**Kick-off memo: dual-arm mobile manipulator with a lift column**

Research and pilot-line customers want to automate bench and shelf work in rooms laid out for people. They need a robot that drives to the job, raises or lowers its shoulders and handles parts with two hands, watching its own work. We plan 100 a year. This is a premium product: safety and dexterity come before cost. Processes and suppliers are open.

**Handling**
- The shoulders travel at least 800 mm vertically, in 8 s or less, with both arms loaded.
- Each arm carries 5 kg at its wrist face, hand included.
- With the robot parked against a bench, each wrist face reaches 450 mm past the robot's front at shoulder height.
- An elbow can move clear of a shelf post while the hand stays still.
- Each hand grips parts up to 80 mm wide and 1.4 kg.
- Customers' own tools fit the wrist face: six M4 on a 49 mm circle.

**Driving**
- 1.2 m/s on the level; ramps of 1 in 12; door sills of 15 mm, taken squarely.
- Floors may be 5 mm out under any one wheel.
- The base stays within 750 x 500 mm. Body and head stay under 2.0 m, for doorways. Mass is at most 180 kg, for raised floors.

**Energy**
- 48 V supply; 3.4 hours at an average of 280 W.
- It recharges at a dock unattended, and by plug.

**Safety and environment**
- Emergency stop to category 1 of IEC 60204-1.
- If power fails, neither the shoulders, the arms nor a gripped part may drop.
- Dry indoor rooms; the arms meet IP54.

**Design reasoning**

## What the loads ask for

I set the wrist face 256 + 210 + 144 = 610 mm from the shoulder's bending axis. There, 5 kg gives 5 × 9.81 × 0.61 = 30 N m, or about 45 with the arm's own weight. On the same basis I allow 23 N m at the elbow and 9 at the wrist.

The lift raises about 41 kg: chest, arms, head and 10 kg of load, so 400 N. Loaded, the robot weighs up to 167 kg, and a 1 in 12 ramp pulls it with 167 × 9.81 × sin 4.8° = 137 N. The worst case for balance is both loaded arms stretched out with the chest at the top.

## Layout choices

| Question | Chosen | Rejected | Why it loses |
|---|---|---|---|
| Driving | Two driven wheels, castors | Four omnidirectional wheels | Twice the motors, and small rollers to lift over sills |
| Floor contact | Three pivots under the frame | Four rigid points | On a 5 mm error one castor lifts and the tyres share unevenly |
| Arm | Seven axes | Six | Once the hand is placed, the elbow can't swing clear |
| Lift | Toothed belt | Ball screw, 10 mm lead | 150 mm/s needs 900 rpm, against a joint drive's 30, so a second kind of drive |
| Joint drives | Our own modules | Complete bought actuators | Their lengths and bores would dictate the arm; we need 1,500 a year |
| Arm cables | Through the joints | Outside | Loops snag on shelves |

## Keeping both tyres loaded

Each 170 mm hub wheel shares a rocker with a rear castor. The pivot lies 50 mm behind the axle and the castor's contact 250 mm behind it, so the wheel takes 200/250, or four fifths, of the load. The front castors sit on a beam that swings about a lengthwise pin. Its ends meet the chassis plate after 1.67°; 5 mm over the 240 mm track needs 1.2°.

The ramp asks 137 × 0.085 / 2 = 5.8 N m of each wheel, against 12 rated. The 10 N m wheel brakes hold it there.

Sills are harder. With the mass centre about 50 mm ahead of the axle, the front castors carry 1,638 × 100/254 = 645 N. From rest, a 75 mm castor needs 0.65 of that, about 420 N, to climb 6 mm. Each tyre carries about 400 N, less 60/250 of its own push, which lifts the rocker's nose. At friction 0.7 the two pass 560/1.17 = 480 N. A run-up doesn't help with anything much higher. It pushes at the mass centre, 425 mm up against the pivots' 60, so each newton adds 365/254 = 1.4 N to the castors' load, and at 15 mm 1.33 × 1.4 = 1.9 N to what they need. From rest they would need 1.33 × 645 = 860 N there, so their wheels must grow to at least 160 mm, which brings that down to about 460 N. That is only 4% under 480 N, and the driven tyres need friction of tan 34.6° = 0.69 to mount the edge themselves, so their grip must be tested. Such castors stand taller than the chassis plate and swing out past the front skirt, so the base's front must be laid out anew, at most 528 − 450 = 78 mm further out. With a trail of at most 40 mm, two swing side by side in 4 × (80 + 40) = 480 of the 500 mm.

## Balance limits how it drives

The battery lies behind the axle, against the arms' reach. Full speed and ramps are allowed only in a travel pose: chest down, upper arms back, forearms up. The mass centre is then about 425 mm high and 154 mm behind the front castors' contact, so it tips at 20°. A 1 m/s² stop down the ramp amounts to 10.6°.

In other poses the safety relay holds the base to 0.3 m/s and 0.3 m/s², and the inertial unit stops it above 1° of slope. Together those equal 2.8°. With loaded arms stretched ahead at the top, it tips at about 8°. Stretched to one side, the mass centre is only about 20 mm inside the support triangle and 620 mm high. The frame starts to lean at under 2° and comes to rest on the beam's stop. That work needs a level floor. So the arm controllers block such a reach while the base drives or stands on more than 1°, and the wheels stay braked for as long as it lasts. Arms stretched back lean the frame onto the rockers' stops, so the same block has to cover that reach too; it doesn't yet.

## One joint drive in three sizes

| Size | Axes | Motor × ratio, N m | Rated | Load | Brake holds, at worst |
|---|---|---|---|---|---|
| Large | J1, J2, lift | 0.87 × 100 = 87 | 60 | 45 | 60 |
| Medium | J3, J4 | 0.52 × 80 = 42 | 30 | 23 | 29 |
| Small | J5 to J7 | 0.18 × 80 = 14 | 10 | 9 | 13 |

The gap between ideal and rated torque covers reducer losses. The wrist has the least margin.

A crossed roller bearing carries each output. At the shoulder, 45 N m on its 47.5 mm roller circle counts as 2 × 45 / 0.0475 = 1.9 kN of radial load, to be confirmed against the supplier's rating.

The brake is a spring-driven pin that falls between six lugs on the motor shaft. An arm at rest can therefore sink by about 60°/80 = 0.75° at a joint before it is caught. The lugged star slips under a disc spring, so a pin that falls in at speed breaks nothing.

A tube of 7 mm bore turns with each arm joint's output and guides power, CAN and camera leads. Their small plugs pass one at a time.

The links are hollow castings. Where the upper arm bolts to the shoulder joint, its floor is 9.5 mm thick. I estimate 40 MPa there at rated torque and 80 at peak. As cast, the alloy yields at 90, which is thin, so the links are heat-treated to T6 before boring, for a yield of about 165. The castings must still be tested.

## Lifting the chest

A large module drives a 30-tooth AT10 pulley: 300 mm a turn, so 180°/s gives 150 mm/s. It pulls 60 / 0.0477 = 1,260 N against 400. Its peak of 2,500 N stays under the belt's 2,750 N at the teeth.

Stretched arms load the carriage with about 150 N m. Over blocks 120 mm apart on two rails, that is 0.6 kN a block, against 17.8 kN. Two blades reach the chest through slots closed by brushes. Four cables hang in a loop inside the column.

## Two different hands

The right hand closes in a straight line: a pinion drives two racks, with the jaws on miniature rails. The left has parallelogram fingers worked by a lead screw. Its tips advance 21 mm as they close, but it needs no rails, and the screw locks itself. The right motor has a brake.

The left grips least when shut: 400/2 × 12.5/55 = 45 N a finger. At friction 0.5 that holds 45 N, against 14 N for the part.

## Making 100 a year

| Pieces | Material | Process | What it asks of the shape |
|---|---|---|---|
| Column spine | Aluminium 6063-T6 | Extruded; rail seats milled in one setting | Constant section, 1.5 mm stock at the seats |
| Arm links | Aluminium A356 | Sand cast, heat-treated to T6, bored | 1.5° draft, round inner corners |
| Bearing housings, output flanges, rotor shafts | Aluminium 7075-T6 | Turned | Round forms, drilled in jigs |
| Motor housings | Aluminium 6061-T6 | Turned | Spline, stator and bearing seats bored in one set-up |
| Base and foot plates | Steel S235 | Laser cut, drilled | Flat, 6 to 12 mm |
| Rockers, castor beam | Steel S235 | Milled, reamed | Straight profiles |
| Base skirts | Steel DC01 | Laser cut, rolled | One radius at all corners |
| Cowl, cheeks, deck, tray, chest shells | ABS, 3 mm | Vacuum formed, routed | Draft and generous radii |
| Head, neck, shoulder covers, wheel arches | PA12 | Powder sintered | Bosses and undercuts without tools |
| Carriage, blades | Aluminium 6061-T6 | Milled | Plain blocks |

Reducer sets, motors, bearings, rails, belt, hub wheels, head servos, battery, cameras and computers are bought.

## Building and servicing

Modules are built and run in on the bench. The base follows, then column and lift, control rack, chest and head. Each arm grows outward from its shoulder as the cables are threaded. With the rear skirt off and two screws out, the battery slides backward. The control box's cowl comes off rearward and bares the rack.

## Check against the brief

| Target | Verdict |
|---|---|
| 800 mm in 8 s | Met: 900 mm in 6 s, plus a little for starting and stopping |
| 5 kg at each wrist face | Met on torque with the load's centre at the face, 9 of 10 N m at the wrist; 20 mm further out uses up the rest. Castings to be tested |
| 450 mm past the front | Met: 242 + 610 − 324 = 528 mm |
| Elbow free | Met: seven axes |
| 80 mm, 1.4 kg parts | Met on grip: 90 mm opening, 45 N a finger. Not shown at the wrist: in the right hand the part takes 1.4 × 9.81 × (0.144 + 0.223) = 5 N m and the wrist's own weight about 2, which leaves 3 of 10 for the hand. Its weight has to be worked out, and the hand shortened if it asks more |
| Tool pattern | Met: six M4 on a 49 mm circle, tapped 9 mm deep |
| Watches its work | To be tested: a depth camera at each wrist faces the fingertips from about 0.2 m, nearer than the 0.28 m it needs at full resolution, so it must run at a lower one; another sits in the head |
| 1.2 m/s | Met: 1.5 m/s forward, in the travel pose only; 0.05 m/s in reverse |
| Ramps | Met on torque and tipping; the 1 m/s² stop needs friction of about 0.6, so slick ramps lengthen it. How far must be tested, and the speed down them set to suit the 1.5 m at which the lidar slows the base |
| 15 mm sills | Missed: about 6 mm, and a run-up adds nothing. 15 mm waits for the larger castors, with the tyres' grip to be tested |
| 5 mm floor error | Met: 1.2° of 1.67° |
| Base 750 x 500 mm | Met: 660 x 446 over stop button, contact edge and wheel arches |
| Under 2.0 m | Met: about 1.81 m, chest up and head tilted back |
| 180 kg | Met: 157 kg |
| 3.4 h at 280 W | Missed once the battery ages: only a new one, drained flat, lasts 48 × 20 / 280 = 3.4 h. The pack must grow to 25 Ah: 48 × 25 × 0.8 / 280 = 3.4 h at 80% of its capacity, for about 3 kg more. Built like the present one, it fills 6.0 × 25 / 20 = 7.5 litres, and between its leads the bay holds about 250 × 250 × 114 mm, or 7.1. Denser cells or other ways for the leads have to be worked out |
| Dock and plug | Plug met, by a socket below the main switch; dock to be tested, its funnel takes 27 mm of error to either side |
| Category 1 stop | Drives brake first; power is cut after 0.5 s for arms and lift, 2 s for wheels. To be tested |
| Nothing drops | Met for lost power in arms and lift, whose brakes hold more than their loads, and in the left hand; the right hand's grip is to be tested while its brake falls in. Missed for a snapped belt: that would drop the chest, since the brake acts through it. The carriage needs a catch that grips the rails when the belt goes slack; its room has to be worked out |
| IP54 arms | To be tested: shaft seals, O-ringed caps, silicone bands |
| Cost | Not costed |

A contact edge at the front alone would leave reversing to two ultrasonic sensors and a camera high on the column. So a second edge runs round the rear, in series with the front one on the safety relay, and the wheel driver holds reversing to 0.05 m/s. At the 0.3 m/s² allowed with the arms out, the base then brakes in 0.05² / (2 × 0.3) = 0.004 m. With 1 mm more in the relay's 20 ms, that is 5 of the edge's 12 mm. What the edge yields before it switches comes on top, and has to be measured. Going forward with the arms out, the base slows to the same 0.05 m/s near anything the lidar sees: from the 0.1 m/s of the travel pose it would need 0.1² / (2 × 0.3) = 0.017 m, more than the front edge gives.

The model below doesn't have the catch, the larger castors, the larger battery or the block on reaching back. Its release waits for all four.

design.py (build123d, millimetres) builds the pieces and their assembly, and ends with product, the parts list, where each made piece names the folder of its shop programs. Its other words: bodies: what moves as one, the first standing still; joins: how the copies of a body hold; joints: a tree, each at 0 in the pose drawn; stops: copies that meet at the end of a range; loops: pins that close a linkage; couples: gears, screws, belts and cables; rolls: how it runs on the floor; cables: drawn only; order: each copy with the way it comes from, and how far; show: about six seconds of the product at work; along: threaded on before the wire is fixed; bends: pressed aside as the other moves; yearly: how many are made in a year; spec: the ratings, loads, sizes and flows of such a product; drives: what moves each axis; tools: tool points with their payload. Part 1 of 5:

FILE: design.py
"""Dual-arm mobile manipulator with a lift column. It looks along +y; its right arm is at +x."""

import math
from bisect import bisect
from dataclasses import dataclass
from functools import cache, partial

from build123d import *


def both(*points):
    """The points, and their mirror images across x = 0."""
    return [(side * p[0], *p[1:]) for p in points for side in (1, -1)]


UP, DOWN, RIGHT, LEFT, FRONT, BACK = (0, 0, 1), (0, 0, -1), (1, 0, 0), (-1, 0, 0), (0, 1, 0), (0, -1, 0)
CUT, KEEP = Mode.SUBTRACT, Mode.INTERSECT
PITCH = {2: 0.4, 2.5: 0.45, 3: 0.5, 4: 0.7, 5: 0.8, 6: 1, 8: 1.25, 10: 1.5}
CLEAR = {2: 2.4, 2.5: 2.7, 3: 3.4, 4: 4.5, 5: 5.5, 6: 6.6, 8: 9, 10: 11}
SLIP, PUSH, PRESS, SEAT, BOND, LEAD = 0.04, 0.03, 0.02, 0.008, 0.06, 0.4  # on a diameter: slip fit, a dowel's push fit, press fit, bearing seat k5, glue gap; lead-in chamfer
LOCATE, TIGHT = 0.004, 0.012  # on a diameter, for what centres a rotor in its reducer: sliding fit H6/h5, light press
EDGE_BREAK = 0.3  # on cut edges that a hand meets, where the piece is too large to be tumbled

# Pose
CHEST_Z = 1048
ANGLES = {"right": (100, 21, -1, 70, -44, 95, 97), "left": (-90, -25, -3, -111, 0, -42, 0)}
HEAD_TILT = -14

# Arms
ARM_RANGES = (178, 130, 178, 135, 178, 128, 360)
SHOULDER_X, SHOULDER_Z, SHOULDER_SLANT = 232, 296, 45  # centre of the second axis, from the chest's underside
SHOULDER, UPPER_ARM, FOREARM, WRIST = 96, 256, 210, 144
ROLL_AT = (152, 130, 120)  # from each bending axis to the gap of the next roll joint
GAP = 0.5
BAND_AT, BAND_W, BAND_SINK, BAND_T = 6.2, 7, 0.5, 0.8
GROOVE_W, GROOVE_ROOM = BAND_W + 0.3, 8
RADIAL, RADIAL_SINK = (3, 8), 0.15  # the screws under the bands: thread, length
HUB_TOP, PILOT_D, PILOT_PLAY, PILOT_H, OUTPUT_Z = 10, 12, 0.2, 2, 1  # the pilot only leads a link onto its dowels
CAP_RIM, CAP_SEAT, CAP_PLUG = 4, 2.5, 3
CAP_CORD, CAP_GLAND = 1, (0.8, 1.25)  # the O-ring that holds and seals a cap, squeezed by a fifth; depth and width of its room
LINK_WALL, BARREL_L, BARREL_FLAT, CAST_DRAFT = 3, 30, 1.5, math.tan(math.radians(1.5))
EAR_FILLET, EAR_MOUTH, EAR_GUTTER, EAR_RIB_L = 4, 0.45, 2.5, 30  # round the floor of an ear's pocket; the neck's hollow narrows and rises into it, and leaves its wall as two ribs
TOOL_PCD, CAMERA_WAY_Z, COUPLER = 49, -9, (8, 13)
SOCKET_DEPTH, SOCKET_FLOOR, SOCKET_PCD = 82, 6, 50

# Joint modules: z = 0 is the mouth of the link that holds one, and the output looks along +z
TIE_Z, BEARING_Z, SEAL_W, NIP = -2.7, -4.5, 4, 0.15  # the output bearing stands out of its seat by the nip
SHIM_T, SHIM_PLAY = 0.3, 0.5  # between the output flange's shoulder and that bearing's inner ring; its bore clears the shoulder's turned corner
SHAFT_D, SHAFT_FLATS, SHAFT_BORE, TUBE_D, TUBE_WALL = 12, 11, 8.5, 8, 0.5
BUSH_D, BUSH_L, BUSH_PLAY = 9, 5, 0.07  # the cable tube's bush; its play once it is pressed in
TIE_DOWEL, KEEPER_GRIP, TUBE_TOP, TUBE_SEAT = (2.5, 10), 8.6, OUTPUT_Z + 1, TUBE_D + 0.1
DIAMOND_D, DIAMOND_LAND, DIAMOND_W = 2.48, 0.5, 2.2  # the head of the second tie dowel: across its two lands, their width, and across its relieved sides
BALL_OD, BALL_W = 18, 4  # 6701 ball bearing
BALL_SEAT, SPIGOT_STEP = BALL_OD + LOCATE, 0.6  # the stator passes through the wider seat of the bearing plate and the spline
PLATE_T, WINDING, END_WALL, ROTOR_HUB_D = 2.5, 3, 3, 22
STAR_D, STAR_ROOT, STAR_T, STAR_SHEET, STAR_LUGS = 32, 26, 1.2, 1.5, 6
SLEEVE_BORE, SLEEVE_D, SLEEVE_FLATS, CLIP_D, CLIP_T = 11, 14, 13, 13.4, 1  # the encoder hub's sleeve and its circlip
DISC_D, DISC_H, WASHER_T, LAND_D, LAND_H = 25, 0.7, 0.5, 20, 0.2  # the disc spring as fitted, its thrust washer, and the inner edge and height of the hub's friction land
SLEEVE_Z, STAR_Z, SHAFT_END, TUBE_END, MAGNET_Z = -1.4, -5.7, -4.9, -8.2, (-8.7, -7.4)  # from the motor housing's rear face
CLIP_Z, PIN_Z = STAR_Z + STAR_T + WASHER_T + DISC_H, STAR_Z + STAR_T / 2
FLATS_Z = STAR_Z + STAR_T - 0.3
MOTOR_RING, OUTPUT_RING_D, MOTOR_TRACK_R, OUTPUT_TRACK_R = (25.5, 31), 23, 14, 10.2  # master tracks of 22 and 16 pole pairs, 2 mm a pole
HUB_RIM_D = 26.5  # the encoder hub's rim, which the motor's ring stops on, lies inside the tip of the fallen brake pin
BRAKE_AT, BRAKE_LEAD_AT, HALL_AT, LEAD_R, NOTCH_R, NOTCH_W = 120, 154, 236, 18, 21.7, 2.6  # angles round the axis; radius of the leads' holes, and of their notches in the board's rim
HALL_PLUG, BRAKE_PLUG, MATED = (14.5, -8.6), (13.1, 14.3), 4.6  # JST SH sockets on the board's outer face, which look along its -y; from a socket's middle to its plug's back
PHASE_X, PHASE_Y, PHASE_D = -18.3, (8, 0, -8), 1.8
PLUG_X, PLUG_Y, PLUG_L = (-5.1, 1.1, 6.7), 16.8, 8  # the board's sockets for plus, minus and CAN, once to arrive and once to go on
PLUG_W, PLUG_H = 4.2, 3.8  # the nylon housings of the sockets for plus and minus
CARRIER_H, CARRIER_WALL, BOARD_D, BOARD_T, BOARD_PCD, BOARD_HOLE, CABLE_ROOM = 10, 2, 50, 1.6, 44, 7.4, 6
HEAD_ROOM, PLUG_ROOM_D = 3, 48  # machined behind a small module's board: for its screws' heads, and on from there for its sockets


@dataclass(frozen=True)
class Module:
    torque: int  # rated, N m
    peak: int
    speed: int
    ratio: int
    d: float  # its body
    skin: float  # radius of the link round it
    mouth: float  # of a bending joint's barrel, from the arm's middle plane
    bearing: tuple  # crossed rollers: bore, outside, width
    seal: tuple  # shaft, outside
    gear: tuple  # strain wave set: size, pitch circle, length, width of the teeth
    motor: tuple  # outside, stack, air gap's diameter, rotor's bore, N m
    output: tuple  # bolt circle, thread, screw length, thickness under the heads
    ear: int  # by so much an ear's floor is thicker than that, and its screws are longer
    screws: int  # tie screws
    ring: tuple  # radial screws, in degrees to either side of the link's neck; a driver passes the neck from 30 on
    disc: tuple  # the brake's disc spring: thickness, free height, newtons as fitted
    grams: tuple  # crossed roller bearing, strain wave set, motor

    gear_top = property(lambda m: BEARING_Z - m.bearing[2])
    gear_end = property(lambda m: m.gear_top - m.gear[2])
    teeth_top = property(lambda m: m.gear_end + m.gear[3])
    plate_top = property(lambda m: m.gear_end - 1)
    stack_top = property(lambda m: m.plate_top - PLATE_T - WINDING)
    stack_end = property(lambda m: m.stack_top - m.motor[1])
    spigot = property(lambda m: m.motor[0] + SPIGOT_STEP)
    bush_top = property(lambda m: m.stack_end + BUSH_L)
    rear = property(lambda m: m.stack_end - WINDING - END_WALL)
    board_top = property(lambda m: m.rear - CARRIER_H - BOARD_T)
    depth = property(lambda m: CABLE_ROOM - m.board_top)
    dowel = property(lambda m: (4 if m.torque > 30 else 3, m.output[2] // 2 * 2))  # diameter, length
    radial = property(lambda m: [270 + side * angle for angle in m.ring for side in (1, -1)])


LARGE = Module(60, 120, 180, 100, 70, 39, 11, (35, 60, 10), (45, 52), (20, 51, 13, 6.5), (60, 18, 43, 33, 0.87), (26, 4, 25, 4.5), 5, 6, (30, 45, 75, 105, 135, 165), (0.5, 1.4, 290), (130, 170, 270))
MEDIUM = Module(30, 60, 225, 80, 65, 36.5, 11, (30, 55, 10), (37, 47), (17, 43, 11, 5.5), (54, 14, 38, 29, 0.52), (22, 4, 25, 5.5), 0, 6, (30, 90, 150), (0.4, 1.3, 185), (120, 125, 185))
SMALL = Module(10, 28, 225, 80, 52, 30, 10, (25, 41, 8), (30, 37), (14, 35, 9.5, 5), (42, 11, 28, 19, 0.18), (18, 3, 20, 3.5), 0, 4, (45, 135), (0.3, 1.1, 90), (50, 70, 90))
MODULES = (LARGE, MEDIUM, SMALL)
ARM_MODULES = (LARGE, LARGE, MEDIUM, MEDIUM, SMALL, SMALL, SMALL)

# Links. Rows from the bending axis (y) along the link (z): distance, half width, y from, y to, fullness behind and ahead
BARREL_LINKS = {
    "Shoulder link": (LARGE, LARGE, [(0, 39.6, -70, 3, 10, 9), (16, 38, -70, 2, 8, 7), (34, 33, -64, 0, 4, 4), (52, 28, -51, 4, 2.6, 2.6), (68, 31, -40, 20, 2.1, 2.1), (83, 39, -39, 39, 2, 2), (SHOULDER, 39, -39, 39, 2, 2)]),
    "Elbow link": (MEDIUM, MEDIUM, [(0, 37.1, -64, 3, 10, 9), (15, 35.5, -64, 2, 8, 7), (32, 30, -59, 0, 4, 4), (52, 25, -47, 4, 2.6, 2.6), (72, 27, -38, 18, 2.1, 2.1), (91, 36.5, -36.5, 36.5, 2, 2), (UPPER_ARM - ROLL_AT[0], 36.5, -36.5, 36.5, 2, 2)]),
    "Wrist link": (SMALL, SMALL, [(0, 30.6, -58, 2, 10, 9), (13, 29.5, -58, 1, 8, 7), (28, 26, -55, -1, 4.5, 4), (42, 22, -45, 2, 2.6, 2.6), (55, 24, -33, 15, 2.1, 2.1), (68, 30, -30, 30, 2, 2), (FOREARM - ROLL_AT[1], 30, -30, 30, 2, 2)]),
}
TUBE_LINKS = {
    "Upper arm": (LARGE, MEDIUM, [(0, 39, 7, 39, 6, 6), (20, 36, 8, 38, 6, 6), (42, 29, 11, 36, 3.5, 3.5), (58, 28, -2, 36, 2.3, 2.5), (72, 32, -26, 36, 2, 2.1), (88, 36.5, -36.5, 36.5, 2, 2), (ROLL_AT[0], 36.5, -36.5, 36.5, 2, 2)]),
    "Forearm": (MEDIUM, SMALL, [(0, 36.5, 7, 35, 6, 6), (18, 33.5, 8, 34, 6, 6), (38, 26, 11, 32, 3.5, 3.5), (49, 24, 0, 31, 2.3, 2.5), (60, 26, -22, 30, 2, 2.1), (73, 30, -30, 30, 2, 2), (ROLL_AT[1], 30, -30, 30, 2, 2)]),
    "Hand link": (SMALL, SMALL, [(0, 30, 6, 33, 6, 6), (15, 28, 7, 32, 6, 6), (32, 23, 10, 31, 3.5, 3.5), (41, 23, -1, 30, 2.3, 2.5), (51, 26, -23, 30, 2, 2.1), (63, 30, -30, 30, 2, 2), (ROLL_AT[2], 30, -30, 30, 2, 2)]),
}

# Base
BASE_X, BASE_Y, BASE_R = 200, 312, 50  # half width, half length, corners
SKIRT_Z, SKIRT_T, SKIRT_SEAM, STEP_Y, LID_Z, LID_T = 33, 1.5, 96, 18, 192, 2
FLOOR_Z, CHASSIS_Z, TOP_Z, FOOT_Z = (33, 43), (113, 123), (240, 246), (246, 258)  # steel plates, from and to
WALL = 3  # formed covers
DECK_Z = FOOT_Z[1] + WALL
WHEEL_R, WHEEL_X, WHEEL_W, AXLE_D = 85, 152, 40, 16
ARCH_Z, ARCH_R, ARCH_CROWN, ARCH_OUT = 96, 95, 83, 23
CASTOR_X, CASTOR_Y, CASTOR_R, CASTOR_TRAIL, CASTOR_H = 120, 227, 37.5, 23, 88
ROCKER_X, ROCKER_NOSE, ROCKER_TAIL = (CASTOR_X - 20, CASTOR_X + 20), (24, 107), (-CASTOR_Y - 10, CASTOR_H + 10)  # y and z of the corners that meet the chassis plate
PIVOT_Y, PIVOT_Z, PIVOT_EYE = -50, 60, 20  # low and near the axle, so that a wheel's push takes little load off its tyre
PIVOT_D, PIVOT_SHANK, PIVOT_BUSH, PIVOT_BLOCK, END_PLAY = 20, 17, (25, 20, 30, 2.5), (35, 54), 0.1  # bush: outside, length, flange, its thickness
BEAM_X, BEAM_Y, BEAM_TOP = CASTOR_X + 18, (CASTOR_Y - 35, CASTOR_Y + 15), CHASSIS_Z[0] - 4  # the front castors' beam; the corners of its ends meet the chassis plate
BEAM_PIVOT_Z, BEAM_HUB, BEAM_SHANK = 80, 40, 16  # its hub lies behind the castors' stems, and leaves the dock's cable its bend
FORK_X, FORK_CHEEK, FORK_BRIDGE, FORK_PLAY, FORK_DOWEL = 27, 16, 10, 0.2, (6, 20)  # half width, thicknesses, end play at each side of the beam
FLOOR_POSTS = both((125, 125))
POST_AT, POST_D = both((140, -297.5), (135, 0), (55, 232)), 20
BATTERY, BATTERY_BACK, BATTERY_PLUG_Z = (250, 230, 105), -262, 150
PANEL_Z, SONAR_X, WINDOW_Z, LIDAR_Y = 209, 99, 135.5, 276
NICHE, GRILLE_AT = (-207, -167, 81, 188), (-246, 159)
DOCK_X, DOCK_Z, DOCK_DEPTH = 66, 50, 34
REAR_LUGS, FRONT_LUGS = [*both((BASE_X, -125)), *both((60, -BASE_Y))], [*both((BASE_X, 113)), *both((110, BASE_Y))]
LID_LUGS, LUG_REACH, LUG_T = [*both((BASE_X, 150)), *both((135, BASE_Y))], 11, 4
FOOT_SCREWS, FOOT_SINK = both((150, -210), (150, -70), (150, 120), (150, 250)), 2
DECK_SCREWS, TRAY_SCREWS = both((130, -256), (160, -8), (160, 48)), both((120, 240))
TRAY = (184, 152, 304, 100)  # half width, back, front, height
LAMP_X, LAMP_Y, LAMP_Z, SERVICE_AT = 138, -250, (229, 238), (180, 52)  # lamps round the rear corners; socket in the lidar's gap
WAY_D, SMALL_WAY_D, DECK_WAYS = 22, 12, both((96, -18))  # bushed holes for cables

# Column
COLUMN_X, COLUMN_BACK, COLUMN_FRONT, COLUMN_BULGE, COLUMN_TOP = 111, 10, 148, 164, 1677
COLUMN_FLAT, COLUMN_KNEE, COLUMN_R, COVER_T, COLUMN_LID = 96, 34, 22, 2, 3
SLOT_X, SLOT_Z = (69, 86), (432, 1630)
HOOD_X, HOOD_BACK, HOOD_H, POD_Z = 88, 80, 48, 1623
SPINE_BACK, SPINE_WEB, SPINE_REBATE, RAIL_Y, SPINE_X, WING_X, WING_Y = 12, 20, 16, 64, 106, 100.5, 133
SPINE_PORTS, STRIP_PORTS = both((62, 21), (97, 55), (62, 56)), both((63, 144))
SPINE_THREADS, STRIP_THREAD = (26, 16), 12  # depth at the foot and the top
STROKE, CHEST_TOP_Z = 900, 1385
RAIL_X, RAIL_Z, RAIL_PITCH, BLOCK_H, BLOCK_L, BLOCK_AT = 77, (510, 1610), 60, 30, 78, (65, 185)  # size 20 profile rail
CARRIAGE_Y, BLADE_X, BLADE_Z, BLADE_SCREWS = (RAIL_Y + BLOCK_H, RAIL_Y + BLOCK_H + 12), (76, 84), (50, 205), (60, 105, 150, 195)
PULLEY_Z, PULLEY_TEETH, BELT_PITCH, BELT_Y, BELT_W = (399, 1624), 30, 10, 115, 25  # AT10
PULLEY_R = PULLEY_TEETH * BELT_PITCH / math.tau
BELT_IN, BELT_OUT = PULLEY_R - 0.9, PULLEY_R + 1.1
CLAMP_Z, RAIL_SEAT, SEAT_STOCK = (90, 160), (RAIL_X - 10, RAIL_X + 11), 1.5  # each rail lies in a milled seat, against its inner wall

# Control box
COWL_TOP, COWL_X, COWL_LEAN, COWL_BACK, COWL_RAKE, COWL_R, CHEEK_R = 712, 120, 0.035, -128, 0.1, 80, 30
FLARE, FLARE_FADE = (18, 22), 26  # at the sides and behind; height over which it fades to a third
BROW_Y, DESK_Z = -60, 590  # upright face with the vents; where the 45 degree desk leaves it
BUTTON_X, BUTTON_Z, PORT = 33, 536, (52, 380, 450, -136)  # half width, from, to, floor
BUTTON_HOLES = ((-BUTTON_X, 22.25), (BUTTON_X, 19.25))  # 22 and 19 mm panel holes
FAN, FAN_Y, FAN_Z, VENT_Z = (60, 25, 50), -42, 668, 656  # size, depth and screws of the fan behind the vents
RACK_Y, COWL_SCREWS, RIB_T = (-47, -43), ((114, 420), (110, 578)), 6

# Chest, from the middle of its underside
CHEST_Y, CHEST_H, CHEST_BACK, CHEST_FRONT = 242, 274, -76, 77
CHEST_ROWS = [(-40, 124), (0, 125), (30, 126), (60, 130), (90, 138), (120, 151), (150, 169), (190, 199), (280, 271), (330, 300)]  # height, half width
CHEST_ROUND = (40, 52)  # width of the rounded flank, behind and ahead
SHOULDER_FACE, YOKE_T, TRIM_T = 98, 7, 4
FRAME_Y, FRAME_TOP, SEAT_T, NECK_PLATE_T = (CHEST_BACK + WALL, CHEST_BACK + WALL + 10, 40, 48), 254, 12, 3
CHEST_SCREWS, YOKE_SCREW = ((114.5, 30), (149, 138)), (108, 246)
NECK_Y, NECK_D, TILT_Z = 8, 62, 299
SERVO, SERVO_AXIS, HORN_T = (21.4, 40, 51.1), 10, 4
HEAD_X, HEAD_Z, HEAD_HALF, HEAD_Y, BEZEL_T = 75, 66, 28, (44, 76), 14

# Hands, from the tool flange
CAMERA, CAMERA_SCREWS, USB_X = (90, 25, 25), 45, 35  # D435
WRIST_PLATE, ADAPTER_TOP, HAND_SPIGOT, HAND_SCREW_Z, HAND_WAY_D = 5, 28, 38, 21, 14
OPENING, PAD = 90, (2, 14, 36)
RAIL_BAR, JAW_X, JAW_RAIL_Y, FINGER_TIP = (62.5, 26, 92, 114), 42.5, 20, 243
CRANK_AT, STAY_AT, CRANK, CRANK_OPEN, LEVER, LEVER_LAG = (24, 100), (10, 119), 55, 52, 14, 25
FINGER_T, SIDE_LINK_T = 14, 4


# ---------------------------------------------------------------- Features that many pieces use

PIECES, MAKERS = {}, {}
AL, STEEL, WHITE, BLACK = "aluminium 6061-T6", "mild steel S235", "#f1f0ea paint", "black anodised"


def made(name, material, finish, **more):
    def enter(maker):
        PIECES[name] = {"folder": name.lower().replace(" ", "_"), "material": material, "finish": finish, **more}
        MAKERS[name] = cache(maker)
        return MAKERS[name]

    return enter


def bought(name, what, material=None, finish=None, grams=None, **more):
    def enter(maker):
        PIECES[name] = {k: v for k, v in {"bought": what, "material": material, "finish": finish, "grams": grams, **more}.items() if v}
        MAKERS[name] = cache(maker)
        return MAKERS[name]

    return enter


def circle_of(count, pcd, z=0, start=0):
    return [(*polar(pcd / 2, start + 360 * k / count), z) for k in range(count)]


def polar(r, angle):
    return r * math.cos(math.radians(angle)), r * math.sin(math.radians(angle))


def level(points, z):
    return [(p[0], p[1], z) for p in points]


def upright(points, y):
    return [(x, y, z) for x, z in points]


def outline(points, plane=Plane.XY):
    """A sketch through corners (u, v) or (u, v, radius)."""
    area = sum(a[0] * b[1] - a[1] * b[0] for a, b in zip(points, [*points[1:], points[0]]))
    with BuildSketch(plane) as sketch:
        Polygon(*[p[:2] for p in (points if area > 0 else points[::-1])], align=None)
        for p in points:
            if len(p) > 2 and p[2]:
                fillet(sketch.vertices().sort_by_distance((p[0], p[1], 0))[0], p[2])
    return sketch.sketch


def symmetric(half):
    return [*half, *[(-p[0], *p[1:]) for p in half[::-1] if p[0]]]


def rounded(u0, u1, v0, v1, r, plane=Plane.XY):
    """A rectangle with corners of radius r; a slot if r is half its width."""
    w, h = abs(u1 - u0), abs(v1 - v0)
    with BuildSketch(plane) as sketch:
        with Locations(((u0 + u1) / 2, (v0 + v1) / 2)):
            if 2 * r >= min(w, h) - 1e-6:
                SlotOverall(max(w, h), min(w, h), rotation=90 * (h > w))
            else:
                RectangleRounded(w, h, r)
    return sketch.sketch


def slots(places, length, width, plane):
    """Slots at (u, v, angle)."""
    with BuildSketch(plane) as sketch:
        with Locations(*[Location((u, v), angle) for u, v, angle in places]):
            SlotOverall(length, width)
    return sketch.sketch


def at_z(z):
    return Plane.XY.offset(z)


def at_y(y):
    """Sketched in x and z; extrudes toward -y."""
    return Plane.XZ.offset(-y)


def at_x(x):
    """Sketched in y and z; extrudes toward +x."""
    return Plane.YZ.offset(x)


def turned(points, mode=Mode.ADD, at=(0, 0, 0), way=UP):
    """Revolves corners (diameter, height) or (diameter, height, chamfer) about an axis."""
    flat = []
    for before, p, after in zip([points[-1], *points], points, [*points[1:], points[0]]):
        here = Vector(p[0] / 2, p[1])
        flat += [here + (Vector(q[0] / 2, q[1]) - here).normalized() * p[2] for q in (before, after)] if len(p) > 2 else [here]
    across = Plane(at, z_dir=way).x_dir
    revolve(outline([(v.X, v.Y) for v in flat], Plane(at, across, across.cross(Vector(way)))), Axis(at, way), mode=mode)


def ring(inner, outer, z0, z1, mode=Mode.ADD, **axis):
    turned([(inner, z0), (outer, z0), (outer, z1), (inner, z1)], mode, **axis)


def block(x0, x1, y0, y1, z0, z1, mode=Mode.ADD):
    with Locations(((x0 + x1) / 2, (y0 + y1) / 2, (z0 + z1) / 2)):
        Box(abs(x1 - x0), abs(y1 - y0), abs(z1 - z0), mode=mode)


def facing(points, way):
    """Places at the points whose z runs along way, or along each of a list of ways."""
    return [Plane(p, z_dir=w).location for p, w in zip(points, way if isinstance(way, list) else [way] * len(points))]


def spokes(angles, r, z, frame=Location()):
    """Points round the z axis of a frame, and the ways from them toward it."""
    planes = [Plane(frame * Rot(0, 0, angle) * Pos(r, 0, z)) for angle in angles]
    return [p.origin for p in planes], [-p.x_dir for p in planes]


def bosses(points, way, d, length, mode=Mode.ADD):
    with Locations(*facing(points, way)):
        Cylinder(d / 2, length, align=(Align.CENTER, Align.CENTER, Align.MIN), mode=mode)


def holes(points, way, d, depth):
    bosses(points, way, d, depth, CUT)


def tapped(points, way, d, depth):
    """Blind threads; the tap drill goes three pitches further."""
    holes(points, way, d, depth)
    holes(points, way, d - PITCH[d], depth + 3 * PITCH[d])


def countersunk(points, way, d, depth, sink=0.0):
    """Clearance holes for ISO 10642 screws whose heads lie sink under the face."""
    holes(points, way, CLEAR[d], depth)
    top = 1.12 * d + sink
    with Locations(*facing(points, way)):
        Cone(top, d / 2, top - d / 2, align=(Align.CENTER, Align.CENTER, Align.MIN), mode=CUT)


def break_edges(sheet, t, size):
    """Chamfers the outline and the windows of a sheet t thick, on both its faces."""
    if size:
        sides = sheet.faces().filter_by(lambda f: f.area > t / 2 * sum(e.length for e in f.edges()))
        edges = [e for f in sides for e in f.edges() if not e.is_closed]
        chamfer([e for e in edges if edges.count(e) == 1], size)


def threads(points, way, d, depth, male=False):
    return [{"male": male, "d": d, "pitch": PITCH[d], "from": list(p), "to": list(Vector(p) + Vector(way) * depth)} for p in points]


def eased(rows, s):
    """The row at s, on curves that pass through the rows without overshoot and leave the first and last level."""
    k = min(max(bisect([r[0] for r in rows], s) - 1, 0), len(rows) - 2)
    h = rows[k + 1][0] - rows[k][0]
    t = (s - rows[k][0]) / h

    def slope(j, i):
        if j in (0, len(rows) - 1):
            return 0
        p, q = [(rows[n + 1][i] - rows[n][i]) / (rows[n + 1][0] - rows[n][0]) for n in (j - 1, j)]
        return 2 * p * q / (p + q) if p * q > 0 else 0

    return [(1 + 2 * t) * (1 - t) ** 2 * rows[k][i] + t * (1 - t) ** 2 * h * slope(k, i) + t * t * (3 - 2 * t) * rows[k + 1][i] + t * t * (t - 1) * h * slope(k + 1, i) for i in range(1, len(rows[0]))]


def half_oval(z, half, y0, y1, behind, ahead, draft=0):
    """One side of a full oval at height z, from y0 round to y1. Fullness 2 is an ellipse, 6 nearly a rectangle, whose flats may slope by draft."""
    points, count = [], 24
    slope = lambda n: draft * min(n - 2, 1) * abs(half)
    for k in range(count + 1):
        c, s = polar(1, 180 * k / count - 90)
        n = behind if s < 0 else ahead
        r = (abs(c) ** n + abs(s) ** n) ** (-1 / n)
        points.append(Vector(half * r * c, (y0 + y1) / 2 + ((y1 - y0) / 2 - slope(n) * r * c) * r * s, z))
    pace = math.pi / count
    return Edge.make_spline(points, [Vector(half, slope(behind)) * pace, Vector(-half, slope(ahead)) * pace], parameters=list(range(count + 1)), scale=False)


def oval(z, half, *rest):
    return Face(Wire([half_oval(z, half, *rest), half_oval(z, -half, *rest)]))


def steps_of(a, b, count):
    return [a + (b - a) * k / count for k in range(count + 1)]


# ---------------------------------------------------------------- Screws

SCREW_NAMES = {"ISO4762": "Cap screw", "ISO7380": "Button screw", "ISO10642": "Countersunk screw", "ISO4026": "Set screw", "TAPPING": "Tapping screw"}
CAP_HEAD = {2: 3.8, 2.5: 4.5, 3: 5.5, 4: 7, 5: 8.5, 6: 10, 8: 13}
KEY = {2: 1.5, 2.5: 2, 3: 2.5, 4: 3, 5: 4, 6: 5, 8: 6}
SMALL_KEY = {3: 2, 4: 2.5, 5: 3, 6: 4, 8: 5, 10: 6}


def make_screw(kind, d, length):
    head = {
        "ISO4762": lambda: [(d, 0), (CAP_HEAD[d], 0), (CAP_HEAD[d], d), (0, d)],
        "ISO7380": lambda: [(d, 0), (1.9 * d, 0), (1.9 * d, 0.15 * d), (d, 0.55 * d), (0, 0.55 * d)],
        "ISO10642": lambda: [(d, -0.62 * d), (2.24 * d, 0), (0, 0)],
        "ISO4026": lambda: [(d, 0), (0, 0)],
        "TAPPING": lambda: [(d, 0), (1.9 * d, 0), (1.9 * d, 0.48 * d), (1.25 * d, 0.83 * d), (0, 0.83 * d)],
    }[kind]()
    top = head[-1][1]
    with BuildPart() as screw:
        turned([(0, -length), (d, -length), *head])
        if kind == "TAPPING":
            block(-d / 2, d / 2, -0.3, 0.3, top - d / 2, top, CUT)
            block(-0.3, 0.3, -d / 2, d / 2, top - d / 2, top, CUT)
        else:
            with BuildSketch(at_z(top)):
                RegularPolygon({"ISO4762": KEY.get(d), "ISO4026": d / 2}.get(kind, SMALL_KEY.get(d)) / 2, 6, major_radius=False)
            extrude(amount=-0.42 * d, mode=CUT)
    return screw.part


# ---------------------------------------------------------------- Joint modules

TIE_LENGTH = {LARGE: 30, MEDIUM: 30, SMALL: 25}
BRAKE_SCREWS = [(21.5, 7.5), (21.5, -7.5)]
BOARD_SCREWS = circle_of(3, BOARD_PCD, 0, 60)


def tie_points(m, z):
    return circle_of(m.screws, m.d - 5, z, 270)


def tie_dowels(m, z):
    """A round pin centres the circular spline, and a diamond pin opposite clocks it."""
    return circle_of(2, m.d - 5, z, 0 if m is LARGE else 270 + 90 / m.screws)


def output_dowels(m, z):
    """Hardened, through flexspline, flange and link: they carry what torque the friction under the six screws leaves."""
    return circle_of(3, m.output[0], z, 30)


def keepers(m, z):
    """Small screws that hold the flexspline to the flange, so that a module runs before it has a link."""
    return circle_of(3, m.output[0], z, 90)


PHASE_WAYS = [polar(LEAD_R, math.degrees(math.atan2(y, -PHASE_X))) for y in PHASE_Y]


def make_bearing_housing(m):
    """Front of the module: the seats of the seal and the crossed roller bearing, and the threads for the link's screws."""
    d, bore, collar = m.d - SLIP, m.bearing[1], m.d - 10
    with BuildPart() as housing:
        turned([(m.seal[1], 0, 0.3), (collar, 0, 0.3), (collar, TIE_Z), (d, TIE_Z, 0.3), (d, m.gear_top + NIP), (bore, m.gear_top + NIP, 0.3), (bore, BEARING_Z), (m.seal[1], BEARING_Z)])
        holes(tie_points(m, TIE_Z), DOWN, CLEAR[2.5], 20)
        holes(tie_dowels(m, TIE_Z), DOWN, TIE_DOWEL[0] - PRESS, 20)
        holes(*spokes(m.radial, m.d / 2, -BAND_AT), RADIAL[0], (m.d - bore) / 2 + 0.2)
    return housing.part


def make_output_flange(m):
    journal, face, pilot, way = m.bearing[0] + SEAT, m.seal[0], PILOT_D - PILOT_PLAY, TUBE_D - 2 * TUBE_WALL
    with BuildPart() as flange:
        turned([(way, OUTPUT_Z + PILOT_H, LEAD), (pilot, OUTPUT_Z + PILOT_H, LEAD), (pilot, OUTPUT_Z), (face, OUTPUT_Z, LEAD), (face, BEARING_Z + SHIM_T), (journal, BEARING_Z + SHIM_T), (journal, m.gear_top, LEAD),
                (TUBE_SEAT, m.gear_top, LEAD), (TUBE_SEAT, TUBE_TOP), (way, TUBE_TOP)])
        holes(keepers(m, m.gear_top), UP, CLEAR[2], 20)
        holes(keepers(m, m.gear_top + KEEPER_GRIP), UP, 4.2, 20)
        holes(circle_of(6, m.output[0], OUTPUT_Z), DOWN, CLEAR[m.output[1]], 20)
        holes(output_dowels(m, OUTPUT_Z), DOWN, m.dowel[0] - PRESS, 20)
    return flange.part


def make_bearing_shim(m):
    """Chosen to the measured ring and journal, so that the ring stands 0.01 to 0.02 past the journal's end and the flexspline's boss clamps it."""
    with BuildPart() as shim:
        ring(m.bearing[0] + SHIM_PLAY, m.seal[0], 0, SHIM_T)
    return shim.part


def make_motor_housing(m):
    """One seat centres both the bearing plate and the circular spline; it is bored in one holding with the rear bearing's. No glue gap lies between the cam and the spline."""
    d, bore, floor = m.d - SLIP, m.motor[0] + BOND, m.rear + END_WALL
    with BuildPart() as housing:
        turned([(m.spigot, m.gear_end, 0.3), (d, m.gear_end), (d, m.rear, 0.3), (ROTOR_HUB_D, m.rear), (ROTOR_HUB_D, floor - BALL_W - 1), (BALL_OD - 2, floor - BALL_W - 1), (BALL_OD - 2, floor - BALL_W),
                (BALL_SEAT, floor - BALL_W), (BALL_SEAT, floor, 0.3), (m.motor[0] - 3, floor), (m.motor[0] - 3, m.stack_end), (bore, m.stack_end), (bore, m.plate_top - PLATE_T), (m.spigot, m.plate_top - PLATE_T)])
        tapped(tie_points(m, m.gear_end), DOWN, 2.5, 8.5)
        holes(level([*PHASE_WAYS, polar(LEAD_R, HALL_AT)], m.rear), UP, 2.6, END_WALL)
        screws = level(BOARD_SCREWS, m.rear) + [(Rot(0, 0, BRAKE_AT) * Pos(x, y, m.rear)).position for x, y in BRAKE_SCREWS]
        if m.motor[0] > BOARD_PCD:
            holes(screws, UP, 2, END_WALL)
        else:
            tapped(screws, UP, 2, 5)
    return housing.part


def make_bearing_plate(m):
    """Parts the greased reducer from the motor, and carries the rotor's front bearing."""
    d = m.spigot + TIGHT
    with BuildPart() as plate:
        turned([(BALL_OD - 2, 0), (d, 0), (d, -PLATE_T, 0.1), (ROTOR_HUB_D, -PLATE_T), (ROTOR_HUB_D, -1 - BALL_W), (BALL_SEAT, -1 - BALL_W, 0.3), (BALL_SEAT, -1), (BALL_OD - 2, -1)])
    return plate.part


def make_rotor_shaft(m):
    """The tube's bush stops on a shoulder under the thick seat of the magnets, where no press fit closes the bore."""
    d, spigot, seat, front, rear = SHAFT_D + SEAT, SLEEVE_BORE + 2 * PRESS, m.motor[3] - BOND, m.plate_top - 1 - BALL_W, m.rear + END_WALL
    with BuildPart() as shaft:
        turned([(SHAFT_BORE, m.teeth_top, 0.2), (d, m.teeth_top, 0.3), (d, front), (14, front), (14, m.stack_top), (seat, m.stack_top, 0.3), (seat, m.stack_end), (seat + 2, m.stack_end), (seat + 2, m.stack_end - 1),
                (14, m.stack_end - 1), (14, rear), (d, rear), (d, m.rear + SLEEVE_Z), (spigot, m.rear + SLEEVE_Z), (spigot, m.rear + SHAFT_END, 0.3), (BUSH_D, m.rear + SHAFT_END, 0.2),
                (BUSH_D, m.bush_top), (SHAFT_BORE, m.bush_top)])
        for side in (1, -1):  # flats that drive the wave generator
            block(side * SHAFT_FLATS / 2, side * SHAFT_D, -SHAFT_D, SHAFT_D, m.gear_end, m.teeth_top, CUT)
    return shaft.part


def flatted_bore(d, across, z=0):
    with BuildSketch(at_z(z)) as bore:
        Circle(d / 2)
        Rectangle(across, 2 * d, mode=KEEP)
    return bore.sketch


def make_wave_generator(m):
    """Its H6 bore is pressed onto the shaft up to the end of the flats, and at its loosest holds over 1000 N against the 120 N of the mesh's thrust. Drawn round"""
    with BuildPart() as cam:
        ring(0, m.gear[1] - 1.4, m.gear_end, m.teeth_top)
        extrude(flatted_bore(SHAFT_D + SEAT - 2 * PRESS, SHAFT_FLATS + PUSH, m.gear_end), m.gear[3], mode=CUT)
    return cam.part


def make_cable_tube(m):
    """Turns with the output, shields the cables from the rotor and carries the output encoder's ring."""
    with BuildPart() as tube:
        ring(TUBE_D - 2 * TUBE_WALL, TUBE_D, m.rear + TUBE_END, TUBE_TOP)
    return tube.part


def make_ring(inner, outer, z0, z1, way=UP):
    with BuildPart() as plain:
        ring(inner, outer, z0, z1, way=way)
    return plain.part


def make_race(bore, outside, width, outer):
    mean, far, vee = (bore + outside) / 2 + (0.05 if outer else -0.05), outside if outer else bore, (outside - bore) / 10
    with BuildPart() as race:
        turned([(far, 0), (mean, 0), (mean, width / 2 - vee), (mean + 2 * vee, width / 2), (mean, width / 2 + vee), (mean, width), (far, width)])
    return race.part


def bearing(name, what, sizes, grams):
    for side in ("outer", "inner"):
        bought(f"{name} {side}", what, "bearing steel", "bright steel", grams / 2)(partial(make_race, *sizes, side == "outer"))


def make_seal(m):
    shaft, outside = m.seal
    with BuildPart() as seal:
        turned([(outside + 0.2, 0), (outside + 0.2, -SEAL_W), (outside - 2, -SEAL_W), (outside - 2, -1.2), (shaft + 3, -1.2), (shaft + 2, -3.5), (shaft, -3.5), (shaft, -2.5), (shaft + 1.5, 0)])
    return seal.part


def make_circular_spline(m):
    """Its front face clamps the output bearing; its rear spigot centres in the motor housing, and shuts the bearing plate in."""
    teeth, d, front, rear = m.gear[1] + 0.2, m.d - SLIP, m.bearing[1] - 4, m.spigot - LOCATE
    with BuildPart() as spline:
        turned([(teeth, m.gear_end), (teeth, m.teeth_top), (front, m.teeth_top), (front, m.gear_top), (d, m.gear_top), (d, m.gear_end), (rear, m.gear_end), (rear, m.plate_top), (rear - 4, m.plate_top), (rear - 4, m.gear_end)])
        holes(tie_points(m, m.gear_top), DOWN, CLEAR[2.5], m.gear[2])
        holes(tie_dowels(m, m.gear_top), DOWN, TIE_DOWEL[0] + PUSH, TIE_DOWEL[1] / 2 + 1)
    return spline.part

@bought("Diamond pin", "hardened and ground diamond locating pin, shank 2.5 m6 x 5, head 2.48 x 5", "bearing steel 100Cr6", "bright steel")
def make_diamond_pin():
    """Pressed in with its lands along the bolt circle. It bears torque like the round pin, and lets the distance between the two stray by 0.1 either way"""
    d, length = TIE_DOWEL
    apex = math.sqrt(DIAMOND_D**2 - DIAMOND_LAND**2) / 2 / (1 - DIAMOND_LAND / DIAMOND_W)
    with BuildPart() as pin:
        turned([(0, 0), (DIAMOND_D, 0, LEAD), (DIAMOND_D, length / 2), (d, length / 2), (d, length, LEAD), (0, length)])
        with BuildSketch():
            Circle(d)
            Polygon((DIAMOND_W / 2, 0), (0, apex), (-DIAMOND_W / 2, 0), (0, -apex), align=None, mode=CUT)
        extrude(amount=length / 2, mode=CUT)
    return pin.part


def make_flexspline(m):
    boss, cup, top = m.bearing[0] + 4, m.gear[1], m.gear_top
    with BuildPart() as spline:
        turned([(TUBE_SEAT, top), (boss, top), (boss, top - 1), (cup, top - 1), (cup, m.gear_end), (cup - 1.2, m.gear_end), (cup - 1.2, top - 1.6), (boss, top - 1.6), (boss, m.teeth_top + 1), (TUBE_SEAT, m.teeth_top + 1)])
        holes(circle_of(6, m.output[0], top), DOWN, m.output[1], m.gear[2])
        holes(output_dowels(m, top), DOWN, m.dowel[0] + SLIP, m.gear[2])
        holes(keepers(m, top), DOWN, 2, m.gear[2])
    return spline.part


def make_stator(m):
    outside, _, gap = m.motor[:3]
    top, end = m.stack_top + WINDING - 0.5, m.stack_end - WINDING + 0.5
    with BuildPart() as stator:
        turned([(gap, m.stack_top), (gap + 1, m.stack_top), (gap + 1, top, 1), (outside - 4, top, 1), (outside - 4, m.stack_top), (outside, m.stack_top), (outside, m.stack_end), (outside - 4, m.stack_end), (outside - 4, end, 1), (gap + 1, end, 1), (gap + 1, m.stack_end), (gap, m.stack_end)])
    return stator.part


def make_disc_spring(m):
    """Drawn as fitted, standing on the thrust washer. It is pressed onto the flat top of its curve, where 0.2 more or less changes its force by a fifth at most."""
    t = m.disc[0]
    with BuildPart() as spring:
        turned([(SLEEVE_D + 0.2, DISC_H), (DISC_D, t), (DISC_D, 0), (SLEEVE_D + 0.2, DISC_H - t)])
    return spring.part


for module in MODULES:
    size, frame_size, (stator_d, stack, gap_d, rotor_bore, motor_torque) = module.torque, module.gear[0], module.motor
    made(f"Bearing housing {size}", "aluminium 7075-T6", "aluminium")(partial(make_bearing_housing, module))
    made(f"Output flange {size}", "aluminium 7075-T6", "grey anodised aluminium")(partial(make_output_flange, module))
    made(f"Motor housing {size}", AL, "aluminium")(partial(make_motor_housing, module))
    made(f"Bearing plate {size}", AL, "aluminium")(partial(make_bearing_plate, module))
    made(f"Rotor shaft {size}", "aluminium 7075-T6", "aluminium")(partial(make_rotor_shaft, module))
    made(f"Cable tube {size}", "stainless steel 304", "stainless steel")(partial(make_cable_tube, module))
    bearing(f"Output bearing {size}", "crossed roller bearing {} x {} x {}".format(*module.bearing), module.bearing, module.grams[0])
    shim = f"precision shim ring {module.bearing[0] + SHIM_PLAY} x {module.seal[0]} x {SHIM_T}, chosen at assembly from a set in steps of 0.01"
    bought(f"Bearing shim {size}", shim, "spring steel", "bright steel")(partial(make_bearing_shim, module))
    bought(f"Seal {size}", "shaft seal {} x {} x 4, NBR".format(*module.seal), "rubber NBR", "black rubber", 3)(partial(make_seal, module))
    reducer = f"strain wave reducer, short cup component set {frame_size}, {module.ratio} to 1, {size} N m"
    boss_t = module.gear_top - module.teeth_top - 1
    boss_threads = threads(circle_of(6, module.output[0], module.gear_top), DOWN, module.output[1], boss_t) + threads(keepers(module, module.gear_top), DOWN, 2, boss_t)
    bought(f"Circular spline {size}", reducer, "alloy steel", "grey steel", 0.55 * module.grams[1])(partial(make_circular_spline, module))
    bought(f"Flexspline {size}", reducer, "alloy steel", "bright steel", 0.22 * module.grams[1], threads=boss_threads)(partial(make_flexspline, module))
    bought(f"Wave generator {size}", reducer, "alloy steel", "bright steel", 0.23 * module.grams[1])(partial(make_wave_generator, module))
    motor = f"frameless torque motor {stator_d} x {stack}, bore {rotor_bore}, {motor_torque} N m, 24 V, with three 3.3 V Hall switches and a 10k thermistor on a six-way JST SH plug"
    bought(f"Stator {size}", motor, "laminated silicon steel and copper", "copper", 0.7 * module.grams[2])(partial(make_stator, module))
    bought(f"Rotor {size}", motor, "steel ring with neodymium magnets", "nickel", 0.3 * module.grams[2])(partial(make_ring, rotor_bore, gap_d - 1.2, module.stack_end, module.stack_top))
    bought(f"Disc spring {size}", "disc spring 25 x 14.2 x {}, free height {}, {} N as fitted".format(*module.disc), "spring steel", "blackened steel", round(2.6 * module.disc[0], 1))(partial(make_disc_spring, module))

bearing("Rotor bearing", "ball bearing 6701-2RS, 12 x 18 x 4", (SHAFT_D, BALL_OD, BALL_W), 3)
bought("Tube bush", "dry polymer sleeve bearing 8 x 9 x 5", "PTFE", "dark grey plastic", 0.1)(partial(make_ring, TUBE_D + BUSH_PLAY + PRESS, BUSH_D + PRESS, -BUSH_L, 0))
# Both rings have 2 mm poles, whose field has fallen to a fiftieth at the other ring's track
bought("Motor encoder ring", "magnetic encoder ring 31 x 25.5 x 1.3, 22 pole pairs", "bonded ferrite", "dark grey plastic", 1.2)(partial(make_ring, *MOTOR_RING, *MAGNET_Z))


@bought("Output encoder ring", "absolute magnetic encoder disc 23 x 8, nonius tracks of 16 and 15 pole pairs, on a steel push-on hub", "bonded ferrite on steel", "dark grey plastic", 3)
def make_output_encoder_ring():
    (face, back), bore, way, hub = MAGNET_Z, TUBE_D - PRESS, TUBE_D - 2 * TUBE_WALL, SHAFT_END - 0.4
    with BuildPart() as disc:
        turned([(way, face), (OUTPUT_RING_D, face), (OUTPUT_RING_D, back), (10, back), (10, hub), (bore, hub, 0.3), (bore, TUBE_END), (way, TUBE_END)])
    return disc.part


@made("Encoder hub", "free-cutting steel 11SMnPb30", "blackened steel")
def make_encoder_hub(relief=LAND_H):
    """Pressed onto the rotor's shaft up to its shoulder; it centres the motor's encoder ring and carries the brake's star."""
    pilot, lip, back, floor = MOTOR_RING[0] - SLIP, MAGNET_Z[0] + 0.3, MAGNET_Z[1], STAR_Z - 1.2
    groove = [(SLEEVE_D, CLIP_Z + CLIP_T), (CLIP_D, CLIP_Z + CLIP_T), (CLIP_D, CLIP_Z - 0.1), (SLEEVE_D, CLIP_Z - 0.1)]  # DIN 471, 14
    with BuildPart() as hub:
        turned([(SLEEVE_BORE, SLEEVE_Z, 0.2), (SLEEVE_D, SLEEVE_Z, 0.2), *groove, (SLEEVE_D, STAR_Z), (HUB_RIM_D, STAR_Z),
                (HUB_RIM_D, back), (pilot, back), (pilot, lip), (OUTPUT_RING_D + 0.8, lip), (OUTPUT_RING_D + 0.8, floor), (SLEEVE_BORE, floor)])
        if relief:
            ring(SLEEVE_D, LAND_D, STAR_Z - relief, STAR_Z, CUT)
        for side in (1, -1):  # flats that drive the thrust washer
            block(side * SLEEVE_FLATS / 2, side * SLEEVE_D, -SLEEVE_D, SLEEVE_D, FLATS_Z, SLEEVE_Z, CUT)
    return hub.part


@bought("Circlip", "circlip DIN 471, 14 x 1", "spring steel", "blackened steel", 0.6)
def make_circlip():
    with BuildPart() as clip:
        ring(CLIP_D, 17.6, 0, CLIP_T)
        block(0, 10, -1, 1, 0, CLIP_T, CUT)
    return clip.part


@made("Thrust washer", "stainless spring steel 301", "stainless steel")
def make_thrust_washer():
    """Turns with the hub on its flats, so that neither the disc spring nor the circlip ever slips."""
    with BuildPart() as washer:
        ring(0, STAR_ROOT - 0.4, 0, WASHER_T)
        extrude(flatted_bore(SLEEVE_D + 0.2, SLEEVE_FLATS + 0.2), WASHER_T, mode=CUT)
    return washer.part


@made("Encoder star", "stainless spring steel 301", "stainless steel")
def make_encoder_star(stock=0):
    """The brake's pin falls between its lugs. Its ground faces slip on the hub's land and the thrust washer, both at a radius of 11.5:
    at 100, 51 and 25 N m of the three joints with a friction of 0.15; with 0.1 and the worst stack at 60, 29 and 13, against loads of 45, 23 and 9. A pin that falls in at speed takes 70 N."""
    with BuildPart() as star:
        with BuildSketch(at_z(-stock)):
            Circle(STAR_ROOT / 2)
            with PolarLocations(STAR_ROOT / 2, STAR_LUGS, 30):
                RectangleRounded(STAR_D - STAR_ROOT, 4, 1)
            Circle(SLEEVE_D / 2 + 0.1, mode=CUT)
        extrude(amount=STAR_T + 2 * stock)
    return star.part


@dataclass(frozen=True)
class Brake:
    name: str
    span: tuple  # of its body, from the axis
    stroke: float
    grams: int


ARM_BRAKE, WRIST_BRAKE = Brake("Brake", (19.5, 30), 3, 7), Brake("Wrist brake", (17, 24.5), 2.4, 4)


def make_brake_solenoid(b):
    x, y = BRAKE_SCREWS[0]
    with BuildPart() as solenoid:
        block(*b.span, -5, 5, -8.5, 0)
        extrude(rounded(x - 2.2, x + 2.2, -y - 2.2, y + 2.2, 2.2), -1)
        holes(level(BRAKE_SCREWS, 0), DOWN, CLEAR[2], 1)
        holes([(b.span[0], 0, PIN_Z)], RIGHT, 3, b.span[1] - b.span[0] - 0.8)
    return solenoid.part


def make_brake_pin(b):
    """Drawn pulled back, as with the power on."""
    tip = STAR_D / 2 + 0.5
    with BuildPart() as pin:
        bosses([(tip, 0, PIN_Z)], RIGHT, 3, b.span[1] - 1 - tip)
    return pin.part


for brake in (ARM_BRAKE, WRIST_BRAKE):
    sold_as = f"spring-applied solenoid pin brake 24 V 2 W, {brake.stroke} mm stroke, three-way JST SH plug"
    bought(f"{brake.name} solenoid", sold_as, "steel and copper", "zinc steel", brake.grams)(partial(make_brake_solenoid, brake))
    bought(f"{brake.name} pin", sold_as, "hardened steel", "bright steel", 0.5)(partial(make_brake_pin, brake))


@made("Board carrier", AL, "aluminium")
def make_board_carrier():
    """The board's rim lies on it, and gives its heat through it to the motor housing and the link."""
    with BuildPart() as carrier:
        with BuildSketch() as plan:
            Circle(BOARD_D / 2)
            Circle(BOARD_D / 2 - CARRIER_WALL, mode=CUT)
            with Locations(*BOARD_SCREWS):
                Circle(2.5)
            fillet(plan.vertices().filter_by(lambda v: min(math.dist(tuple(v), p) for p in BOARD_SCREWS) < 2.6), 2.2)
            with PolarLocations(BOARD_D / 2, 1, BRAKE_AT):  # room for the brake
                Rectangle(16, 21, mode=CUT)
        extrude(amount=-CARRIER_H)
        holes(BOARD_SCREWS, DOWN, CLEAR[2], CARRIER_H)
    return carrier.part


@bought("Board bush", "push-in edge bush for a 7.4 mm hole, bore 6.4", "TPE", "white plastic", 0.1)
def make_board_bush():
    """Narrower than the cable tube, so that the wires lie on it and clear of the tube's turning end."""
    with BuildPart() as bush:
        turned([(6.4, -0.6), (BOARD_HOLE + 0.04, -0.6, 0.2), (BOARD_HOLE + 0.04, BOARD_T), (9, BOARD_T), (9, BOARD_T + 0.5), (6.4, BOARD_T + 0.5, 0.6)])
    return bush.part


@made("Driver board", "FR4", "green")
def make_driver_board():
    """The Hall and brake leads slip into its open notches with their plugs on, and are drawn taut and tacked there with silicone: all their slack lies outside, away from the star."""
    with BuildPart() as board:
        ring(BOARD_HOLE, BOARD_D, 0, BOARD_T)
        holes([(-x, y, 0) for x, y, _ in BOARD_SCREWS], UP, 2.2, BOARD_T)
        holes([(PHASE_X, y, 0) for y in PHASE_Y], UP, 1.6, BOARD_T)
        notches = [(*polar(BOARD_D / 2, 180 - angle), 180 - angle) for angle in (HALL_AT, BRAKE_LEAD_AT)]
        extrude(slots(notches, BOARD_D - 2 * NOTCH_R + NOTCH_W, NOTCH_W, Plane.XY), BOARD_T, mode=CUT)
    return board.part


# ---------------------------------------------------------------- Arm links


def link_skin(rows, way):
    """Half a barrel about y that flows into a round end along z (way 1) or -z."""
    length = rows[-1][0] - GAP * (way < 0)
    with BuildPart() as skin:
        loft([oval(way * s, *eased(rows, s), CAST_DRAFT) for s in sorted([*steps_of(0, length, round(length / 5)), length - 2])])
        edge = half_oval(0, *rows[0][1:], CAST_DRAFT)
        revolve(Face(Wire([edge, Edge.make_line(edge @ 1, edge @ 0)])), Axis((0, 0, 0), (0, way, 0)), 180)
    return skin.part


def band_seat(m, frame, z):
    """The groove of a rubber band, and the ring of countersunk holes that it hides."""
    floor = 2 * (m.skin - BAND_SINK)
    ring(floor, floor + 2 * GROOVE_ROOM, z - GROOVE_W / 2, z + GROOVE_W / 2, CUT, at=frame.position, way=Plane(frame).z_dir)
    countersunk(*spokes(m.radial, floor / 2 + BAND_T, z, frame), RADIAL[0], 5 + BAND_T, RADIAL_SINK + BAND_T)


def barrel_frame(m):
    """A bending joint's module in its link: output along +y, cable inlet toward the neck."""
    return Plane((0, m.mouth, 0), LEFT, FRONT).location


def tube_frame(z):
    """A roll joint's module in its link: cable inlet toward the ear."""
    return Pos(0, 0, z) * Rot(0, 0, 180)


def module_room(m, stock=0):
    """Half section of the bore for a module, with the room for its board and cables behind it. A small module's board nearly fills the bore, so there all of that room is machined."""
    seat = m.d - 2 * stock
    if m is SMALL:
        floor, ledge, room = stock - m.depth, m.board_top - HEAD_ROOM + stock, PLUG_ROOM_D - 2 * stock
        return [(0, floor), (room, floor), (room, ledge), (seat, ledge), (seat, 1), (0, 1)]
    return [(0, -m.depth), (m.d - 16, -m.depth), (m.d - 1.2, m.board_top - 1.5), (m.d - 1.2, m.rear + stock), (seat, m.rear + 2 * stock), (seat, 1), (0, 1)]


def lead_in(d, **axis):
    turned([(0, -LEAD), (d, -LEAD), (d + 4 * LEAD, LEAD), (0, LEAD)], CUT, **axis)


def neck_room(rows, way, start, end, mouth=1, sill=0):
    """The hollow of a link's neck, one wall inside its skin. It starts at the share mouth of its width, and with its floor raised by sill."""
    sections = []
    for s in steps_of(start, end, 12):
        half, y0, y1, *full = eased(rows, s)
        inset = [LINK_WALL * math.hypot(1, (b - a) / 8) + 0.5 for a, b in zip(eased(rows, s - 4), eased(rows, s + 4))]
        share, rise = eased([(start, mouth, sill), (start + EAR_RIB_L, 1, 0)], min(s, start + EAR_RIB_L))
        sections.append(oval(way * s, (half - inset[0] - 1.5) * share, y0 + inset[1] + 1.5 + rise, y1 - inset[2] - 1.5, *full))
    return Solid.make_loft([s.outer_wire() for s in sections])


def barrel_back(name):
    _, m, rows = BARREL_LINKS[name]
    return rows[0][2] + BARREL_FLAT - m.mouth


def barrel_neck(name):
    _, m, rows = BARREL_LINKS[name]
    return neck_room(rows, -1, m.skin / 2, rows[-1][0] - HUB_TOP + 3)


def tube_neck(name):
    before, m, rows = TUBE_LINKS[name]
    return neck_room(rows, 1, before.skin - 16, rows[-1][0] + m.board_top + 2, EAR_MOUTH, before.output[3] + before.ear - EAR_GUTTER)


def make_barrel_link(name):
    """Sits on a roll joint's hub and holds the next bending joint's module."""
    before, m, rows = BARREL_LINKS[name]
    foot, barrel = -rows[-1][0], dict(at=(0, m.mouth, 0), way=FRONT)
    with BuildPart() as link:
        add(link_skin(rows, -1))
        ring(0, 2 * m.skin, -BARREL_L, 0, **barrel)
        ring(0, 2 * m.skin, -100, barrel_back(name), CUT, **barrel)
        add(barrel_neck(name), mode=CUT)
        turned(module_room(m), CUT, **barrel)
        ring(0, before.d, foot, foot + HUB_TOP, CUT)
        lead_in(m.d, **barrel)
        lead_in(before.d, at=(0, 0, foot + GAP), way=DOWN)
        band_seat(m, barrel_frame(m), -BAND_AT)
        band_seat(before, Pos(0, 0, foot), BAND_AT)
    return link.part


def ear_top(rows):
    return rows[0][3] - 1 - CAP_SEAT


def ear_pockets(name):
    """Diameter and floor, from the barrel's mouth: two under the ear, then the cap's seat and the screws' pocket."""
    m, _, rows = TUBE_LINKS[name]
    cap = 2 * (m.skin - CAP_RIM)
    return [(2 * m.skin + 3, GAP), (m.seal[0] + 1, OUTPUT_Z)], [(cap + 0.2, ear_top(rows) - m.mouth), (cap - 5, OUTPUT_Z + m.output[3] + m.ear)]


def make_tube_link(name):
    """Its ear is screwed to a bending joint's output, and its tube holds the next roll joint's module.

    Bent out of its plane with the joint's rated torque, an ear bears 40 MPa, and 80 at the peak; as cast, A356 endures 55 and yields at only 90, so it is heat-treated to T6, for about 165.
    """
    before, m, rows = TUBE_LINKS[name]
    end, ear, (under, over) = rows[-1][0], dict(at=(0, before.mouth, 0), way=FRONT), ear_pockets(name)
    with BuildPart() as link:
        add(link_skin(rows, 1))
        add(tube_neck(name), mode=CUT)
        turned(module_room(m), CUT, at=(0, 0, end))
        lead_in(m.d, at=(0, 0, end))
        for d, floor in under:
            ring(0, d, -12, floor, CUT, **ear)
        for (d, floor), corner in zip(over, (0, EAR_FILLET)):
            revolve(outline([(0, floor), (d / 2, floor, corner), (d / 2, 40), (0, 40)], Plane(ear["at"])), Axis.Y, mode=CUT)
        ring(0, PILOT_D, 0, floor, CUT, **ear)
        holes([(barrel_frame(before) * Pos(p)).position for p in circle_of(6, before.output[0])], FRONT, CLEAR[before.output[1]], floor)
        holes([(barrel_frame(before) * Pos(p)).position for p in output_dowels(before, 0)], FRONT, before.dowel[0] + PUSH, floor)
        band_seat(m, tube_frame(end), -BAND_AT)
    return link.part


for link_name in BARREL_LINKS:
    made(link_name, "aluminium A356-T6", WHITE)(partial(make_barrel_link, link_name))
for link_name in TUBE_LINKS:
    made(link_name, "aluminium A356-T6", WHITE)(partial(make_tube_link, link_name))


def make_band(m):
    with BuildPart() as band:
        ring(2 * (m.skin - BAND_SINK - 0.2), 2 * (m.skin - BAND_SINK + BAND_T), -BAND_W / 2, BAND_W / 2)
    return band.part


def make_cap(m):
    d = 2 * (m.skin - CAP_RIM)
    plug, floor = d - 5.15, d - 5 - 2 * CAP_GLAND[0]
    low, high = (-CAP_PLUG - CAP_GLAND[1]) / 2, (CAP_GLAND[1] - CAP_PLUG) / 2
    with BuildPart() as cap:
        turned([(0, 0), (d - 9, 0), (d - 9, -CAP_PLUG), (plug, -CAP_PLUG, 0.3), (plug, low), (floor, low), (floor, high), (plug, high), (plug, 0), (d, 0), (d, 1.5), (d - 3, CAP_SEAT), (d - 16, CAP_SEAT + 1.2), (0, CAP_SEAT + 1.2)])
    return cap.part


def make_o_ring(bore):
    with BuildPart() as cord:
        Torus((bore + CAP_GLAND[0]) / 2, CAP_CORD / 2)
    return cord.part


@bought("Cable bush", "flared push-in cable bush for a 12 mm hole", "rubber EPDM", "black rubber", 0.2)
def make_cable_bush():
    with BuildPart() as bush:
        turned([(6.4, 0), (PILOT_D + 0.3, 0, 0.3), (PILOT_D + 0.3, 3.5), (11, 3.5), (6.4, 1)])
    return bush.part
